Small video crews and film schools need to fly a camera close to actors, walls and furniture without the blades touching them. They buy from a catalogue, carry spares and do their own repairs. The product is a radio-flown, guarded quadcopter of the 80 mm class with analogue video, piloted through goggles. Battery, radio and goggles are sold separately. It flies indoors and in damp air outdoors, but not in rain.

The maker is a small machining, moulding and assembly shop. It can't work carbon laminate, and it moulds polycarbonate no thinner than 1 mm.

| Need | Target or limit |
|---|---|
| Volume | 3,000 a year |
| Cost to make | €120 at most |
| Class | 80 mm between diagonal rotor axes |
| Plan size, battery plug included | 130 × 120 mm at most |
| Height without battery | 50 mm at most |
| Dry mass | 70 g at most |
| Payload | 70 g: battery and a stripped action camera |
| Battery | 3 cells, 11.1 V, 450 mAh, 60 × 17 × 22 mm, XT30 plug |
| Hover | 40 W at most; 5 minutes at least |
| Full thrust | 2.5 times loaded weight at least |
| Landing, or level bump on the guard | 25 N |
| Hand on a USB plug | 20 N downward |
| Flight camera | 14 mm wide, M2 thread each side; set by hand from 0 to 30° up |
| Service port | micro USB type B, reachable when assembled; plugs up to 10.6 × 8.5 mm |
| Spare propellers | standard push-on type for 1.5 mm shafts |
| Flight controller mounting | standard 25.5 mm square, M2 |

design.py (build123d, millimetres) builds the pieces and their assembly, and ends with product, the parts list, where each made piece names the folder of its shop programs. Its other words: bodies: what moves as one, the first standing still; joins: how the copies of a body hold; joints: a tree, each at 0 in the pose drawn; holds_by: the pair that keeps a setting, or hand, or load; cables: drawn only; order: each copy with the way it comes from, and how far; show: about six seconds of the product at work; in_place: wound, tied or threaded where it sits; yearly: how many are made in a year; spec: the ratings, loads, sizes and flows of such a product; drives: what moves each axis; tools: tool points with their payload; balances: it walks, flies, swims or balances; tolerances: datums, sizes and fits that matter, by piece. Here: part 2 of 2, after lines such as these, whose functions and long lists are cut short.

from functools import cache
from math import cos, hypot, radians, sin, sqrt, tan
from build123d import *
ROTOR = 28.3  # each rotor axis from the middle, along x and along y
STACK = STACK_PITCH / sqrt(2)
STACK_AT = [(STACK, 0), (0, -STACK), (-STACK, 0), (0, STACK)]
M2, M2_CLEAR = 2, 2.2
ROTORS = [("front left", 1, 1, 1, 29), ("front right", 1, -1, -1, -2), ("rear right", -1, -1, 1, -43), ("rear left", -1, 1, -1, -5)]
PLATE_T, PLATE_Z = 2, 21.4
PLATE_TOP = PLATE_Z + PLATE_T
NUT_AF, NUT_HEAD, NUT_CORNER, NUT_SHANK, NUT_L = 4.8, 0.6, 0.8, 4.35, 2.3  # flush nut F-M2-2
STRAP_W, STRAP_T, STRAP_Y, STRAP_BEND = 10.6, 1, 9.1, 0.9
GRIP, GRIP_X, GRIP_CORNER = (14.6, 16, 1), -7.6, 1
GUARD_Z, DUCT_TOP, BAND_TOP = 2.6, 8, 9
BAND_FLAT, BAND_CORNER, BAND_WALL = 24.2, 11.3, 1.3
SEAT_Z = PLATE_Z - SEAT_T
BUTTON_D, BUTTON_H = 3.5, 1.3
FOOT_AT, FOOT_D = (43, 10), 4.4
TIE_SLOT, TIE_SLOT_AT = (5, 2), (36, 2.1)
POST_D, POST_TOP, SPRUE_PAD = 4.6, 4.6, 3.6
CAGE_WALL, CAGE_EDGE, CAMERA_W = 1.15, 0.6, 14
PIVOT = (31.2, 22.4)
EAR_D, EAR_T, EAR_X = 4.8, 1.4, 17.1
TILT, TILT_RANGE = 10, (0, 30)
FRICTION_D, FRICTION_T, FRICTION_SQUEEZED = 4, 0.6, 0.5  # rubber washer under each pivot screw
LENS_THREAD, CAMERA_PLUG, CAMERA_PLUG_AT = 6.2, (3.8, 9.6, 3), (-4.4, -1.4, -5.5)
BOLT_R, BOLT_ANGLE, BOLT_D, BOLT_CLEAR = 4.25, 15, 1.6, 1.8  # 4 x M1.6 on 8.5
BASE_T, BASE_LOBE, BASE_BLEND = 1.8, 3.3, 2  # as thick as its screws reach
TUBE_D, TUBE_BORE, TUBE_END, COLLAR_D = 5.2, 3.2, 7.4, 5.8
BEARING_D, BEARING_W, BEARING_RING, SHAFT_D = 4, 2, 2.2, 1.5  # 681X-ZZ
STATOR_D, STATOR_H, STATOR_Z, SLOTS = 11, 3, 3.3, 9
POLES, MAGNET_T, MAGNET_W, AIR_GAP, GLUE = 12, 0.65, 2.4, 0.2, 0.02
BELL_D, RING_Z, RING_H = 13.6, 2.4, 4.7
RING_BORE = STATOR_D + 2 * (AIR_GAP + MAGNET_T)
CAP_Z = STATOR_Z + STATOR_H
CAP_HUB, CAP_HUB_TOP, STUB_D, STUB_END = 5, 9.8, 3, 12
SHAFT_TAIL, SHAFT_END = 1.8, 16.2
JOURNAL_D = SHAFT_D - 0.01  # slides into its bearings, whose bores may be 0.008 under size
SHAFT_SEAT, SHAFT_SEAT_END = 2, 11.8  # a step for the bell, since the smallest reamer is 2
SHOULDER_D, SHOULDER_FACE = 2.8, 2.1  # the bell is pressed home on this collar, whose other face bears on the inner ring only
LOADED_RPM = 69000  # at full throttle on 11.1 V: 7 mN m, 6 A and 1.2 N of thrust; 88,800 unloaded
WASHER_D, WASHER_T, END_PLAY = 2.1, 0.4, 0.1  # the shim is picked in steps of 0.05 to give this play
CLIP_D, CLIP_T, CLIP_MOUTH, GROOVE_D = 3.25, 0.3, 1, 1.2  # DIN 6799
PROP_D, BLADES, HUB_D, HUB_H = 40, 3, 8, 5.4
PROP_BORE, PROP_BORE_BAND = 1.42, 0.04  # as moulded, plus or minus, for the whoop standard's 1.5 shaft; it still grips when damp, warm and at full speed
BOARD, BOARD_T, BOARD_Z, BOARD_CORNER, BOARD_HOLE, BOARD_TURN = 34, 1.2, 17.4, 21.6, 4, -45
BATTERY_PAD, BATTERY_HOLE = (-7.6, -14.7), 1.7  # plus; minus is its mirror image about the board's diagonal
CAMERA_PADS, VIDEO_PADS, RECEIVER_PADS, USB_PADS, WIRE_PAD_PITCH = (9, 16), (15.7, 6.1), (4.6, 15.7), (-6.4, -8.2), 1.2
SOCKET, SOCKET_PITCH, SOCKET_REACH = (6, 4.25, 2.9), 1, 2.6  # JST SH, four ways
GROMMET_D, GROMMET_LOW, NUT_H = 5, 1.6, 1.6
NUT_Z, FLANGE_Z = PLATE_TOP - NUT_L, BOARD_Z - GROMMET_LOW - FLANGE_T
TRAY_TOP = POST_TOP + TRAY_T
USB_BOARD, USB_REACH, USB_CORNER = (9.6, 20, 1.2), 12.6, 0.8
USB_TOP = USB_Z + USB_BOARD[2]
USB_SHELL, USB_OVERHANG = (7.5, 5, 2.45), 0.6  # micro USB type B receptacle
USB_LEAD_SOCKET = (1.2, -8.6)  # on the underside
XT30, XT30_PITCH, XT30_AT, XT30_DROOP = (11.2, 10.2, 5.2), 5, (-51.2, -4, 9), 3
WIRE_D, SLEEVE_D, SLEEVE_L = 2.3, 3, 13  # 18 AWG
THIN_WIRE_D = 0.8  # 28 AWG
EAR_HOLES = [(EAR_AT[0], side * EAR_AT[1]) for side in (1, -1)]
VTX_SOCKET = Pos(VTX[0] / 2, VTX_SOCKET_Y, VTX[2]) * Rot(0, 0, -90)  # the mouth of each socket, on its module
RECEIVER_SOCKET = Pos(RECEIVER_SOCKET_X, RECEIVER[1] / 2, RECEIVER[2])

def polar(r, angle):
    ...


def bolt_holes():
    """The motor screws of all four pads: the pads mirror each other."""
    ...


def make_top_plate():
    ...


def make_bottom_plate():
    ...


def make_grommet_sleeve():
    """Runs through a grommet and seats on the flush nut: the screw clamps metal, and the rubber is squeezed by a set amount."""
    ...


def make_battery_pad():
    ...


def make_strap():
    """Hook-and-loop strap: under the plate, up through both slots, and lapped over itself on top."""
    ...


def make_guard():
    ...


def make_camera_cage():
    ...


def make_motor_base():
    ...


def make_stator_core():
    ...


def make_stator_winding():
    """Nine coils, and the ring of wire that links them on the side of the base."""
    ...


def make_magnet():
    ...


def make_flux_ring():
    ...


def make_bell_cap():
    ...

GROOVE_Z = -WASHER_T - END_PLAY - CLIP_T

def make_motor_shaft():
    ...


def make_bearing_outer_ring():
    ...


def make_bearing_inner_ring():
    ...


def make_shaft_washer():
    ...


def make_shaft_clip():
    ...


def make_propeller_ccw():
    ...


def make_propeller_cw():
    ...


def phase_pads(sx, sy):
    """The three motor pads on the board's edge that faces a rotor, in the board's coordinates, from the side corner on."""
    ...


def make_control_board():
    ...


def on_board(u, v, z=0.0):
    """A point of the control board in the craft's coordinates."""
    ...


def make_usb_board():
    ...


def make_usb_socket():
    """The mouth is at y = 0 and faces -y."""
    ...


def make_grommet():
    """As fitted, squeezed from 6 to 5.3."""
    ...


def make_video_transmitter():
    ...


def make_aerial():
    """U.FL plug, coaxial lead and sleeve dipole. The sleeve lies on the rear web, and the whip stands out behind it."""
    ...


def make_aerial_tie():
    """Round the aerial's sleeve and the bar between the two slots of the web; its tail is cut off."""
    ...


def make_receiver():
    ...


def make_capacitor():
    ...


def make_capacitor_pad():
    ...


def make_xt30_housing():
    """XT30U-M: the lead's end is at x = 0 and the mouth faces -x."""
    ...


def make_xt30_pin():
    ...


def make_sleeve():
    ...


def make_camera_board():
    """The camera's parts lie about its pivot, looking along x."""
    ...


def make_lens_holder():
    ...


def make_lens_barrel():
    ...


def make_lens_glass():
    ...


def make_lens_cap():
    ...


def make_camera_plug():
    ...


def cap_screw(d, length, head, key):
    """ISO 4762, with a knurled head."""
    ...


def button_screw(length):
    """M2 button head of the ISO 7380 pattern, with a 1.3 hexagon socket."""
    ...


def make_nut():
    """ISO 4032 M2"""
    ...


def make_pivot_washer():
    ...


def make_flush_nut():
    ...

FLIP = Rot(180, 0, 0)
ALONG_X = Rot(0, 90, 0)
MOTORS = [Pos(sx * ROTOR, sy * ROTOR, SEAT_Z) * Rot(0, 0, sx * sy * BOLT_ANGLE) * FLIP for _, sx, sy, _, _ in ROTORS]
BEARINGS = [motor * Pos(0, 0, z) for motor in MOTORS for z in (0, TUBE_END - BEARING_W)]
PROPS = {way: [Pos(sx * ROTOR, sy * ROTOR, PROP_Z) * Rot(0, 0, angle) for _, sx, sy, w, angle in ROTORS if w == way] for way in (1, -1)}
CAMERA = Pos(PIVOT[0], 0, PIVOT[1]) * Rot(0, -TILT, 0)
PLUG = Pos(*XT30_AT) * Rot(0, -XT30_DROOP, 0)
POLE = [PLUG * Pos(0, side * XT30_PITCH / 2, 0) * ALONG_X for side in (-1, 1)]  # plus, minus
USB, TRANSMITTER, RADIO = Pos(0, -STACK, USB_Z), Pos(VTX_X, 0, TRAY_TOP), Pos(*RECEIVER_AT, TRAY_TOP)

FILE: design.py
CHEEKS = [CAMERA * Rot(-90 * side, 0, 0) * Pos(0, 0, CAMERA_W / 2 + CAGE_WALL) for side in (1, -1)]

if __name__ == "__main__":
    base, core, winding, cap, ring, magnet = make_motor_base(), make_stator_core(), make_stator_winding(), make_bell_cap(), make_flux_ring(), make_magnet()
    shaft, outer, inner, washer, clip = make_motor_shaft(), make_bearing_outer_ring(), make_bearing_inner_ring(), make_shaft_washer(), make_shaft_clip()
    ccw, cw, strap, grommet, flush_nut, nut = make_propeller_ccw(), make_propeller_cw(), make_strap(), make_grommet(), make_flush_nut(), make_nut()
    motor_screw, pivot_screw, pin, sleeve = cap_screw(BOLT_D, 5, 3, 1.5), cap_screw(M2, 5, 3.8, 1.5), make_xt30_pin(), make_sleeve()
    stack_screw, floor_screw, ear_screw, foot_screw = button_screw(8), button_screw(10), button_screw(6), button_screw(12)
    bush, friction = make_grommet_sleeve(), make_pivot_washer()
    assembly = Compound(children=[
        Location() * make_guard(),  # Guard-1
        Pos(0, 0, PLATE_Z) * make_top_plate(),  # Top plate-1
        Pos(0, 0, POST_TOP) * make_bottom_plate(),  # Bottom plate-1
        Location() * make_camera_cage(),  # Camera cage-1
        Pos(GRIP_X, 0, PLATE_TOP) * make_battery_pad(),  # Battery pad-1
        *[Pos(0, side * STRAP_Y, 0) * strap for side in (1, -1)],  # Battery strap
        *[Pos(x, y, PLATE_TOP) * flush_nut for x, y in STACK_AT],  # Flush nut
        *[place * base for place in MOTORS],  # Motor base
        *[place * Pos(0, 0, STATOR_Z) * core for place in MOTORS],  # Stator core
        *[place * Pos(0, 0, STATOR_Z) * winding for place in MOTORS],  # Stator winding
        *[place * outer for place in BEARINGS],  # Bearing outer ring
        *[place * inner for place in BEARINGS],  # Bearing inner ring
        *[place * cap for place in MOTORS],  # Rotor bell
        *[place * Pos(0, 0, RING_Z) * ring for place in MOTORS],  # Rotor flux ring
        *[place * Pos(0, 0, STATOR_Z) * Rot(0, 0, 360 * k / POLES) * magnet for place in MOTORS for k in range(POLES)],  # Rotor magnet
        *[place * shaft for place in MOTORS],  # Motor shaft
        *[place * Pos(0, 0, -WASHER_T) * washer for place in MOTORS],  # Shaft washer
        *[place * Pos(0, 0, GROOVE_Z) * clip for place in MOTORS],  # Shaft clip
        *[place * ccw for place in PROPS[1]],  # Propeller CCW
        *[place * cw for place in PROPS[-1]],  # Propeller CW
        *[Pos(x, y, PLATE_TOP) * motor_screw for x, y in bolt_holes()],  # Motor screw
        Pos(0, 0, BOARD_Z) * Rot(0, 0, BOARD_TURN) * make_control_board(),  # Control board-1
        *[Pos(x, y, BOARD_Z) * grommet for x, y in STACK_AT],  # Grommet
        *[Pos(x, y, FLANGE_Z) * bush for x, y in STACK_AT],  # Grommet sleeve
        Location() * make_capacitor(),  # Input capacitor-1
        Location() * make_capacitor_pad(),  # Capacitor pad-1
        *[Pos(x, y, FLANGE_Z) * FLIP * stack_screw for x, y in STACK_AT],  # Stack screw
        *[Pos(x, y, BUTTON_H) * FLIP * floor_screw for x, y in STACK_AT],  # Floor screw
        *[Pos(x, y, z) * nut for x, y, z in [*((*at, TRAY_TOP) for at in STACK_AT), (0, -STACK, USB_TOP)]],  # Stack nut
        USB * make_usb_board(),  # USB board-1
        USB * Pos(0, -USB_REACH - USB_OVERHANG, USB_BOARD[2]) * make_usb_socket(),  # USB socket-1
        TRANSMITTER * make_video_transmitter(),  # Video transmitter-1
        Location() * make_aerial(),  # Video aerial-1
        Pos(-TIE_SLOT_AT[0], 0, 0) * make_aerial_tie(),  # Aerial tie-1
        RADIO * make_receiver(),  # Radio receiver-1
        CAMERA * make_camera_board(),  # Camera board-1
        CAMERA * make_lens_holder(),  # Camera lens holder-1
        CAMERA * ALONG_X * make_lens_barrel(),  # Camera lens barrel-1
        CAMERA * ALONG_X * make_lens_glass(),  # Camera lens glass-1
        CAMERA * ALONG_X * make_lens_cap(),  # Clear lens cap-1
        CAMERA * make_camera_plug(),  # Camera plug-1
        *[place * Pos(0, 0, (FRICTION_SQUEEZED - FRICTION_T) / 2) * friction for place in CHEEKS],  # Pivot washer
        *[place * Pos(0, 0, FRICTION_SQUEEZED) * pivot_screw for place in CHEEKS],  # Pivot screw
        *[Pos(x, y, PLATE_TOP + EAR_T) * ear_screw for x, y in EAR_HOLES],  # Ear screw
        *[Pos(x, y, PLATE_Z - NUT_H) * nut for x, y in EAR_HOLES],  # Ear nut
        *[Pos(FOOT_AT[0], side * FOOT_AT[1], BUTTON_H) * FLIP * foot_screw for side in (1, -1)],  # Foot screw
        PLUG * make_xt30_housing(),  # XT30 plug housing-1
        *[place * pin for place in POLE],  # XT30 plug pin
        POLE[0] * sleeve,  # Red sleeve-1
        POLE[1] * sleeve,  # Black sleeve-1
    ])


def made(folder, material, finish, **more):
    return {"folder": folder, "material": material, "finish": finish, **more}


def bought(name, material, finish, grams, **more):
    return {"bought": name, "material": material, "finish": finish, "grams": grams, **more}


def thread(male, d, pitch, start, end):
    return {"male": male, "d": d, "pitch": pitch, "from": list(start), "to": list(end)}


def screw(head, d, pitch, length, kind, finish, grams):
    return bought(f"{head} screw M{d}x{length}, {kind}", "steel", finish, grams, threads=[thread(True, d, pitch, (0, 0, 0), (0, 0, -length))])


def copies(name, count, first=1):
    return [f"{name}-{k}" for k in range(first, first + count)]


STATOR = "wound stator 1103, 9 slots, 8000 KV, for a sensorless brushless motor"
BEARING = "ball bearing 681X-ZZ 1.5 x 4 x 2"
FPV_CAMERA = "analogue FPV camera 14 mm, 5 V 0.5 W, with lens cap"
XT30_PLUG = "battery plug XT30U-M, 15 A, 30 A peak"
LOCKED = "self-locking, with nylon patch"  # dry, since liquid lockers craze polycarbonate
PROP_PLASTIC = "PA6"  # dyed and translucent; the shop moulds polycarbonate no thinner than 1, too thick for an aerofoil
ANODISED = "#1c1c1e anodised"  # dyed black
PLATE_ALLOY = "aluminium 7075-T6"

pieces = {
    "Guard": made("guard", "PC", "#77748a clear plastic"),
    "Top plate": made("top_plate", PLATE_ALLOY, ANODISED),
    "Bottom plate": made("bottom_plate", "phenolic laminate", "#161618 plastic"),  # an insulator, since boards lie on it
    "Grommet sleeve": made("grommet_sleeve", "aluminium 6061-T6", ANODISED),
    "Camera cage": made("camera_cage", "PC", "clear"),
    "Battery pad": made("battery_pad", "rubber NR", "black rubber"),
    "Propeller CCW": made("propeller_ccw", PROP_PLASTIC, "#00a4cc clear plastic"),
    "Propeller CW": made("propeller_cw", PROP_PLASTIC, "#00a4cc clear plastic"),
    "Motor base": made("motor_base", "aluminium 6061-T6", ANODISED,
                       threads=[thread(False, BOLT_D, 0.35, (*polar(BOLT_R, 90 * k), 0), (*polar(BOLT_R, 90 * k), BASE_T)) for k in range(4)]),
    "Rotor bell": made("rotor_bell", "aluminium 6061-T6", ANODISED),
    "Rotor flux ring": made("flux_ring", "free-cutting steel 11SMnPb30", "blackened steel"),
    "Motor shaft": made("motor_shaft", "stainless steel 420", "stainless steel"),
    "Control board": made("control_board", "FR4", "black plastic"),
    "USB board": made("usb_board", "FR4", "black plastic"),
    "Stator core": bought(STATOR, "electrical steel M270-35A", "#3f6b3a paint", 0.9),
    "Stator winding": bought(STATOR, "copper", "copper", 0.7),
    "Rotor magnet": bought("arc magnet N52SH, good to 150 C, 3 x 2.4 x 0.65", "neodymium", "nickel", 0.035),
    "Bearing outer ring": bought(BEARING, "bearing steel 100Cr6", "steel", 0.09),
    "Bearing inner ring": bought(BEARING, "bearing steel 100Cr6", "steel", 0.03),
    "Shaft washer": bought("brass shim washer 1.5 x 2.1 x 0.4", "brass C260", "brass", 0.006),
    "Shaft clip": bought("E-clip 1.2 (DIN 6799)", "spring steel", "steel", 0.02, flexible=True),
    "Motor screw": screw("socket cap", BOLT_D, 0.35, 5, LOCKED, "nickel", 0.14),
    "Pivot screw": screw("socket cap", M2, 0.4, 5, LOCKED, "blackened steel", 0.24),
    "Pivot washer": bought("rubber washer 2 x 4 x 0.6, 70 Shore", "rubber EPDM", "black rubber", 0.007),
    "Stack screw": screw("button head", M2, 0.4, 8, LOCKED, "nickel", 0.21),
    "Floor screw": screw("button head", M2, 0.4, 10, LOCKED, "nickel", 0.25),
    "Ear screw": screw("button head", M2, 0.4, 6, LOCKED, "nickel", 0.18),
    "Foot screw": screw("button head", M2, -0.4, 12, "thread-forming", "nickel", 0.29),
    "Stack nut": {"bought": "ISO4032 M2", "finish": "blackened steel"},
    "Ear nut": {"bought": "ISO4032 M2", "finish": "blackened steel"},
    "Flush nut": bought("flush nut F-M2-2", "stainless steel 303", "stainless steel", 0.22, threads=[thread(False, M2, 0.4, (0, 0, 0), (0, 0, -NUT_L))]),
    "Grommet": bought("damping grommet 3 x 5 x 6 for a 4 mm hole", "silicone", "#5aa7e0 rubber", 0.07),
    "Battery strap": bought("hook-and-loop battery strap 10.6 x 125", "fabric", "#6f7074 fabric", 0.7),
    "Input capacitor": bought("electrolytic capacitor 220 uF 25 V, low ESR, 6.3 x 11", "aluminium", "black plastic", 0.55),
    "Capacitor pad": bought("double-sided foam tape 4 x 4 x 2", "foam", "black rubber", 0.01),
    "USB socket": bought("micro USB type B socket", "brass C260", "gold", 0.25),
    "Video transmitter": bought("5.8 GHz analogue video transmitter module 5 V 1.5 W, 0.5 W in pit mode, with JST SH socket, on 150 C acrylic foam tape", "FR4", "#26282a plastic", 1.5),
    "Video aerial": bought("5.8 GHz sleeve dipole aerial with coaxial lead and U.FL plug", "PVC", "black rubber", 0.4, flexible=True),
    "Aerial tie": bought("cable tie 1.8 x 60, nylon", "PA6", "black plastic", 0.05, flexible=True),
    "Radio receiver": bought("2.4 GHz serial radio receiver module 5 V 0.3 W with ceramic aerial and JST SH socket, on foam tape", "FR4", "#1c2a20 plastic", 0.45),
    "Camera board": bought(FPV_CAMERA, "FR4", "#2a2622 plastic", 0.55),
    "Camera lens holder": bought(FPV_CAMERA, "PC", "black plastic", 0.45,
                                 threads=[thread(False, M2, 0.4, (0, s * CAMERA_W / 2, 0), (0, s * LENS_THREAD / 2, 0)) for s in (1, -1)]),
    "Camera lens barrel": bought(FPV_CAMERA, "PC", "black plastic", 0.6),
    "Camera lens glass": bought(FPV_CAMERA, "glass", "#10141c glass", 0.15),
    "Clear lens cap": bought(FPV_CAMERA, "PC", "clear", 0.15),
    "Camera plug": bought(FPV_CAMERA, "PA6", "#ece6d4 plastic", 0.1),
    "XT30 plug housing": bought(XT30_PLUG, "PA6", "#f2b035 plastic", 0.45),
    "XT30 plug pin": bought(XT30_PLUG, "brass C360", "gold", 0.3),
    "Red sleeve": bought("heat-shrink sleeve 3 x 13, red", "rubber", "#d8283a rubber", 0.04),
    "Black sleeve": bought("heat-shrink sleeve 3 x 13, black", "rubber", "black rubber", 0.04),
}


def wire(d, finish, *points, bodies=()):
    """A cable through points; a point may carry its own direction, else it heads from its neighbour to the next."""
    at = [Vector(p[:3]) for p in points]
    ways = [Vector(p[3:]) if len(p) > 3 else at[min(k + 1, len(at) - 1)] - at[max(k - 1, 0)] for k, p in enumerate(points)]
    on = [*bodies, *["frame"] * len(at)]
    return {"d": d, "finish": finish, "through": [[body, [round(v, 2) for v in p], [round(v, 3) for v in way.normalized()]] for body, p, way in zip(on, at, ways)]}


def at(place, x, y, z):
    return tuple((place * Pos(x, y, z)).position)


UP, DOWN = (0, 0, 1), (0, 0, -1)


def motor_wires(sx, sy):
    """Three leads from the winding, along the underside of the arm, to their pads."""
    leads = []
    for k, pad in enumerate(phase_pads(sx, sy)):
        across = Vector(-sx * 0.8, sy * 0.6) * (1 - k) * THIN_WIRE_D * 1.1
        x, y, z = on_board(*pad)
        start, arm, bend = (Vector(sx * a, sy * b, h) + across for a, b, h in ((25.6, 24.1, 18.2), (22.4, 20.2, 19.2), (18.2, 15.8, 17.8)))
        outside = Vector(x + sx * 3.6, y + sy * (0.4 + k), z - 1.2)
        leads.append(wire(THIN_WIRE_D, "black rubber", (*start, -sx * 0.6, -sy * 0.8, 0.3), tuple(arm), tuple(bend), tuple(outside), (x, y, z, -sx, -sy * 0.3 * k, 0.7)))
    return leads


def battery_lead(side, finish):
    x, y, z = on_board(*(BATTERY_PAD if side < 0 else BATTERY_PAD[::-1]))
    pole = POLE[side > 0]
    back = tuple(Vector(at(pole, 0, 0, 0)) - Vector(at(pole, 0, 0, 1)))
    return wire(WIRE_D, finish, (x, y, z, -0.25, 0, -1), (-24.6, side * 2.8 - 1, 10.6, -1, -0.2, -0.2), (*at(pole, 0, 0, SLEEVE_L + 1), *back), (*at(pole, 0, 0, 2.5), *back))


def row(place, pitch, way):
    """A row of pads or contacts along the x of a place: its middle, the step to the next, and the wires' direction there."""
    return place.position, Vector(at(place, pitch, 0, 0)) - place.position, (Vector(at(place, *way)) - place.position).normalized()


def harness(colours, start, between, end, turns=0, bodies=()):
    """Wires side by side from one row to another. With turns, four wires are gathered and twisted, except near the end."""
    path = Edge.make_spline([start[0], *map(Vector, between), end[0]], [start[2], end[2]], scale=False)
    steps = round(path.length / 2)
    along, across = [path % (j / steps) for j in range(steps + 1)], [start[1]]
    for heading in along[1:]:
        across.append((across[-1] - heading * across[-1].dot(heading)).normalized() * start[1].length)
    twist = across[-1].get_signed_angle(end[1], end[2]) + 360 * turns
    ways = [[] for _ in colours]
    for j, (heading, step) in enumerate(zip(along, across)):
        phase = radians(180 * min(j / steps / (TWISTED if turns else 1), 1))
        share, gathered = (1 - cos(phase)) / 2, min(1, 1.5 * sin(phase)) if turns else 0
        step = step.rotate(Axis((0, 0, 0), heading), twist * share) * (1 + share * (end[1].length / start[1].length - 1))
        for k, way in enumerate(ways):
            flat, round_ = step * (k - (len(ways) - 1) / 2), step.normalized().rotate(Axis((0, 0, 0), heading), (180, 90, 270, 0)[k]) * THIN_WIRE_D * 0.75
            way.append(tuple(path @ (j / steps) + flat + (round_ - flat) * gathered))
    return [wire(THIN_WIRE_D, colour, (*way[0], *start[2]), *way[1:-1], (*way[-1], *end[2]), bodies=bodies) for colour, way in zip(colours, ways)]


RED, YELLOW, GREEN, BLACK = "#d8283a rubber", "#d9b22a rubber", "#1f9e78 rubber", "black rubber"
TWISTED = 0.72  # share of the USB lead's length
CONTROLLER = Pos(0, 0, BOARD_Z) * Rot(0, 0, BOARD_TURN)
IN_SOCKET, INTO = Pos(0, 0, SOCKET[2] / 2), (0, -1, 0)

usb_lead = harness(
    (RED, YELLOW, GREEN, BLACK), row(CONTROLLER * Pos(*USB_PADS), WIRE_PAD_PITCH, (0, -1, -1.6)),
    [(-14.4, -5.6, 13.6), (-13.8, -9, 9), (-8.6, -13.8, 9.6), (-6.6, -18.2, 12), (-5.6, -24, 11), (-5.4, -26.6, 7.8)],
    row(USB * Pos(*USB_LEAD_SOCKET) * Rot(0, 0, 90) * Pos(0, SOCKET_REACH, -SOCKET[2] / 2), SOCKET_PITCH, INTO), turns=2)
camera_lead = harness(
    (RED, BLACK, YELLOW), row(CAMERA * Pos(*CAMERA_PLUG_AT) * Pos(-CAMERA_PLUG[0] - 0.4, -1.9, 0) * Rot(0, 0, 90), 1.25, (0, 1, -0.8)),
    [(21.6, -1.6, 13), (21.8, 2.6, 10.8), (21, 8, 13)],
    row(CONTROLLER * Pos(*CAMERA_PADS), WIRE_PAD_PITCH, (0, -1, 0.8)), bodies=["camera"])
video_lead = harness(
    [BLACK] * 4, row(CONTROLLER * Pos(*VIDEO_PADS) * Rot(0, 0, -90), WIRE_PAD_PITCH, (0, 1, -0.8)),
    [(19.4, -9.6, 14.8), (21.6, -7.6, 11.8), (19.4, -5.3, 9.1)],  # slack to draw its plug back from the socket
    row(TRANSMITTER * VTX_SOCKET * IN_SOCKET, SOCKET_PITCH, INTO))
radio_lead = harness(
    [BLACK] * 4, row(CONTROLLER * Pos(*RECEIVER_PADS), WIRE_PAD_PITCH, (0, -1, -0.8)),
    [(9, 6.8, 14), (2, 10.4, 12), (-4.6, 13.2, 10), (-8, 10.6, 8.9)],
    row(RADIO * RECEIVER_SOCKET * IN_SOCKET, SOCKET_PITCH, INTO))

# Supply rails
# VBAT  9 to 12.6 V from a 3-cell pack, 3 A in hover, 25 A peak: XT30 plug, two 18 AWG leads, shunt, control board:
#         the plug is keyed, and a TVS and the capacitor take spikes. An AT7456E writes volts, amps, charge used and warnings into the video; the motors are the beeper
#   +5V   1 A, from the board's AP63205 converter, so from the pack only: camera, transmitter, lamps
#   +4V5  0.25 A, from +5V or from USB, each through its own diode: receiver and 3.3 V regulator. USB sees 7 uF
#   +3V3  0.2 A, from the board's TLV75533: flight controller, gyro, text overlay, current amplifier, four motor controllers
# Loads
#   Each motor, 6 A peak: an EFM8 controller, a DRV8300 and six FETs, three 28 AWG leads. Back EMF gives the position: no encoder or brake
#   Camera, 0.1 A: camera lead (5 V, ground, video) to its socket
#   Video transmitter, 0.3 A: video lead (5 V, ground, video, control) to its socket. The control wire holds it in pit mode, at 0.1 A, until the motors are armed and fan it
#   Receiver, 0.06 A: radio lead (4.5 V, ground, TX, RX) from UART 2 to its socket. Its arming switch, or loss of the link, stops the motors
#   USB board: USB lead (VBUS, D-, D+, ground) to the socket on its underside
cables = [battery_lead(-1, RED), battery_lead(1, BLACK), *[lead for _, sx, sy, _, _ in ROTORS for lead in motor_wires(sx, sy)],
          *usb_lead, *camera_lead, *video_lead, *radio_lead]

CAMERA_PARTS = ["Camera board-1", "Camera lens holder-1", "Camera lens barrel-1", "Camera lens glass-1", "Clear lens cap-1", "Camera plug-1"]
PROP_OF = ["Propeller CCW-1", "Propeller CW-1", "Propeller CCW-2", "Propeller CW-2"]
bodies, joins, joints, drives, motor_steps = {"frame": ["Guard-1"]}, [], [], [], []
for n, (name, sx, sy, _, _) in enumerate(ROTORS, 1):
    magnets, outers, inners = copies("Rotor magnet", POLES, POLES * (n - 1) + 1), copies("Bearing outer ring", 2, 2 * n - 1), copies("Bearing inner ring", 2, 2 * n - 1)
    base, core, coils, bell, ring, shaft, washer, clip = (f"{part}-{n}" for part in (
        "Motor base", "Stator core", "Stator winding", "Rotor bell", "Rotor flux ring", "Motor shaft", "Shaft washer", "Shaft clip"))
    bodies[f"{name} rotor"] = [bell, ring, shaft, washer, clip, PROP_OF[n - 1], *magnets, *inners]
    # Ring and bearings are pressed with retaining compound. The propeller is conditioned to room damp, then pushed on with the shaft's tail backed;
    # its thrust holds it against the bell, and a fork between the two prises it off.
    joins += [[core, base, "glue"], [ring, bell, "press"], [shaft, bell, "press"], [PROP_OF[n - 1], shaft, "press"], [clip, shaft, "snap"],
              *[[outer, base, "press"] for outer in outers], *[[magnet, ring, "glue"] for magnet in magnets]]
    joints.append({"name": f"{name} rotor", "type": "hinge", "on": "frame", "moves": f"{name} rotor", "at": [sx * ROTOR, sy * ROTOR, SEAT_Z], "axis": UP})
    drives.append({"joint": f"{name} rotor", "by": [core, ring], "rated": 0.003, "peak": 0.007, "speed": 6 * LOADED_RPM, "brake": False})
    motor_steps += [
        {"group": f"bell {n}", "steps": [  # when the glue has set, the rotor is balanced to grade G6.3 (0.002 g mm) with putty inside the bell
            {"put": [bell]}, {"put": [shaft], "from": UP, "travel": 20}, {"put": [ring], "from": UP, "travel": 12}, {"put": magnets, "from": UP, "travel": 8}]},
        {"group": f"motor {n}", "steps": [
            {"put": [base]}, {"put": [outers[0], inners[0]], "from": UP, "travel": 5}, {"put": [outers[1], inners[1]], "from": DOWN, "travel": 5},
            {"put": [core, coils], "from": DOWN, "travel": 8}, {"put": [f"@bell {n}"], "from": DOWN, "travel": 12}, {"put": [washer], "from": UP, "travel": 3},
            {"put": [clip], "from": polar(-1, sx * sy * BOLT_ANGLE) + (0,), "travel": 4}]}]
bodies["camera"] = CAMERA_PARTS + copies("Pivot screw", 2) + copies("Pivot washer", 2)
ON_SHOULDER = (TUBE_BORE + BEARING_D) / 4

product = {
    "name": "Ducted FPV quadcopter drone",
    "yearly": 3000,
    "pieces": pieces,
    "bodies": bodies,
    "joins": joins + [
        *[[nut, "Top plate-1", "glue"] for nut in copies("Flush nut", 4)],
        ["Battery pad-1", "Top plate-1", "glue"],  # self-adhesive
        ["Video transmitter-1", "Bottom plate-1", "glue"], ["Radio receiver-1", "Bottom plate-1", "glue"],
        ["Video aerial-1", "Video transmitter-1", "press"],  # a U.FL plug snaps on its jack
        ["Aerial tie-1", "Guard-1", "tie"], ["Aerial tie-1", "Video aerial-1", "tie"],
        ["USB socket-1", "USB board-1", "solder"], ["Input capacitor-1", "Control board-1", "solder"],
        ["Capacitor pad-1", "Control board-1", "glue"], ["Input capacitor-1", "Capacitor pad-1", "glue"],
        ["Camera plug-1", "Camera board-1", "solder"],
        ["Camera board-1", "Camera lens holder-1", "glue"], ["Clear lens cap-1", "Camera lens barrel-1", "press"],
        ["Red sleeve-1", "XT30 plug pin-1", "press"], ["Black sleeve-1", "XT30 plug pin-2", "press"]],  # shrunk on with hot air
    "joints": joints + [{"name": "camera tilt", "type": "hinge", "on": "frame", "moves": "camera", "at": [PIVOT[0], 0, PIVOT[1]], "axis": [0, -1, 0],
                         "range": [limit - TILT for limit in TILT_RANGE], "holds_by": ["Pivot washer-1", "Camera cage-1"]}],  # the useful range: it has no stops
    "drives": drives,
    "tools": [{"on": "Top plate-1", "at": [0, 0, PLATE_TOP], "payload_kg": 0.07}],  # a 3-cell 450 mAh pack and a stripped action camera
    "balances": True,
    "cables": cables,
    "order": [  # once the deck is down, the camera, video and radio leads are plugged in from the side, and the motor leads are soldered to the pads that stand out beside the plate
        *motor_steps,
        {"group": "controller", "steps": [
            {"put": ["Control board-1"]}, {"put": copies("Grommet", 4), "from": UP, "travel": 6},  # folded and pushed through their holes
            {"put": ["Capacitor pad-1"], "from": DOWN, "travel": 4},
            {"put": ["Input capacitor-1"], "from": DOWN, "travel": 8}, {"put": copies("Grommet sleeve", 4), "from": DOWN, "travel": 8}]},
        {"group": "usb", "steps": [{"put": ["USB board-1"]}, {"put": ["USB socket-1"], "from": UP, "travel": 5}]},
        {"group": "nose", "steps": [
            {"put": ["Camera cage-1"]}, {"put": CAMERA_PARTS, "from": DOWN, "travel": 30},
            *[{"put": [f"{part}-{n}"], "from": [0, side, 0], "travel": 8} for n, side in ((1, 1), (2, -1)) for part in ("Pivot washer", "Pivot screw")]]},
        {"group": "deck", "steps": [
            {"put": ["Top plate-1"]}, {"put": copies("Flush nut", 4), "from": UP, "travel": 5}, {"put": ["Battery pad-1"], "from": UP, "travel": 5},
            {"put": copies("Battery strap", 2), "in_place": "threaded"}, {"put": ["@nose"], "from": UP, "travel": 20},
            {"put": copies("Ear screw", 2), "from": UP, "travel": 8}, {"put": copies("Ear nut", 2), "from": DOWN, "travel": 5},
            {"put": ["@controller"], "from": DOWN, "travel": 20}, {"put": copies("Stack screw", 4), "from": DOWN, "travel": 10}]},

        {"group": "plug", "steps": [
            {"put": ["XT30 plug housing-1", *copies("XT30 plug pin", 2)]},
            {"put": ["Red sleeve-1", "Black sleeve-1"], "from": [cos(radians(XT30_DROOP)), 0, sin(radians(XT30_DROOP))], "travel": 5}]},
        {"put": ["Guard-1"]},
        {"put": ["Bottom plate-1"], "from": UP, "travel": 25},
        {"put": copies("Floor screw", 4), "from": DOWN, "travel": 12},
        {"put": copies("Stack nut", 4), "from": UP, "travel": 8},
        {"put": ["Video transmitter-1"], "from": UP, "travel": 25},
        {"put": ["Radio receiver-1"], "from": UP, "travel": 25},
        {"put": ["Video aerial-1"], "from": UP, "travel": 25},
        {"put": ["Aerial tie-1"], "in_place": "tied"},
        {"put": ["@usb"], "from": UP, "travel": 25},  # with its lead plugged in, since the rear duct then shuts the socket's way
        {"put": ["Stack nut-5"], "from": UP, "travel": 5},  # the deck waits on that lead, 11 behind and 5 above its place
        {"put": ["@deck"], "from": UP, "travel": 25},
        {"put": ["@plug"], "from": [-1, 0, 0.2], "travel": 20},
        *[step for n in range(1, 5) for step in (
            {"put": [f"@motor {n}"], "from": DOWN, "travel": 25}, {"put": [f"Motor screw-{n + 4 * k}" for k in range(4)], "from": UP, "travel": 8})],
        {"put": copies("Foot screw", 2), "from": DOWN, "travel": 12},
        {"put": PROP_OF, "from": DOWN, "travel": 10}],
    "show": [
        {"move": {"camera tilt": TILT_RANGE[0] - TILT}, "seconds": 0.5},
        {"move": {"camera tilt": TILT_RANGE[1] - TILT}, "seconds": 1},
        {"move": {f"{name} rotor": 360 * way for name, _, _, way, _ in ROTORS}, "seconds": 1.5, "steady": True},
        {"move": {f"{name} rotor": 2520 * way for name, _, _, way, _ in ROTORS}, "seconds": 3, "steady": True}],
    "spec": {"grams": 55,
             "size": [None, 105, None], "volts": 11.1, "watts": 40,  # in hover
             "loads": [  # a landing and a bump at 20 g with the payload on, and a hand on a USB plug
                 {"on": "Top plate-1", "newtons": 25, "way": DOWN, "at": [GRIP_X, 0, PLATE_TOP]},
                 {"on": "Guard-1", "newtons": 25, "way": [-1, 0, 0], "at": [ROTOR + BAND_FLAT + 1.5, ROTOR, DUCT_TOP - 2]},
                 {"on": "USB socket-1", "newtons": 20, "way": DOWN, "at": [0, -STACK - USB_REACH, USB_TOP + 2]}]},
    "tolerances": {
        "Motor base": {"general": "ISO 2768-fH", "datums": [[ON_SHOULDER, 0, TUBE_END - BEARING_W], [0, 0, TUBE_END - BEARING_W / 2]], "features": [
            *[{"at": [0, 0, z], "size": "JS6"} for z in (BEARING_W / 2, TUBE_END - BEARING_W / 2)], {"at": [ON_SHOULDER, 0, BEARING_W], "place": 0.02}]},
        "Motor shaft": {"general": "ISO 2768-fH", "datums": [[(SHAFT_D + SHOULDER_FACE) / 4, 0, TUBE_END], [JOURNAL_D / 2, 0, TUBE_END / 2]], "features": [
            {"at": [JOURNAL_D / 2, 0, TUBE_END / 2], "size": "js6"},
            {"at": [SHAFT_SEAT / 2, 0, CAP_HUB_TOP], "size": "js6"}, {"at": [SHAFT_D / 2, 0, (STUB_END + SHAFT_END) / 2], "size": "h6"},
            {"at": [(SHAFT_D + GROOVE_D) / 4, 0, GROOVE_Z], "place": 0.02}]},  # with the base's two shoulders, this sets the end play
        "Rotor bell": {"general": "ISO 2768-fH", "features": [{"at": [0, 0, CAP_HUB_TOP], "size": "JS6"}, {"at": [RING_BORE / 2, 0, CAP_Z + 0.5], "size": "js7"}]},
        "Rotor flux ring": {"general": "ISO 2768-fH", "features": [{"at": [0, 0, RING_H / 2], "size": "JS7"}]},
        **{f"Propeller {hand}": {"features": [{"at": [0, 0, HUB_H / 2], "size": [-PROP_BORE_BAND, PROP_BORE_BAND]}]} for hand in ("CCW", "CW")}},
}
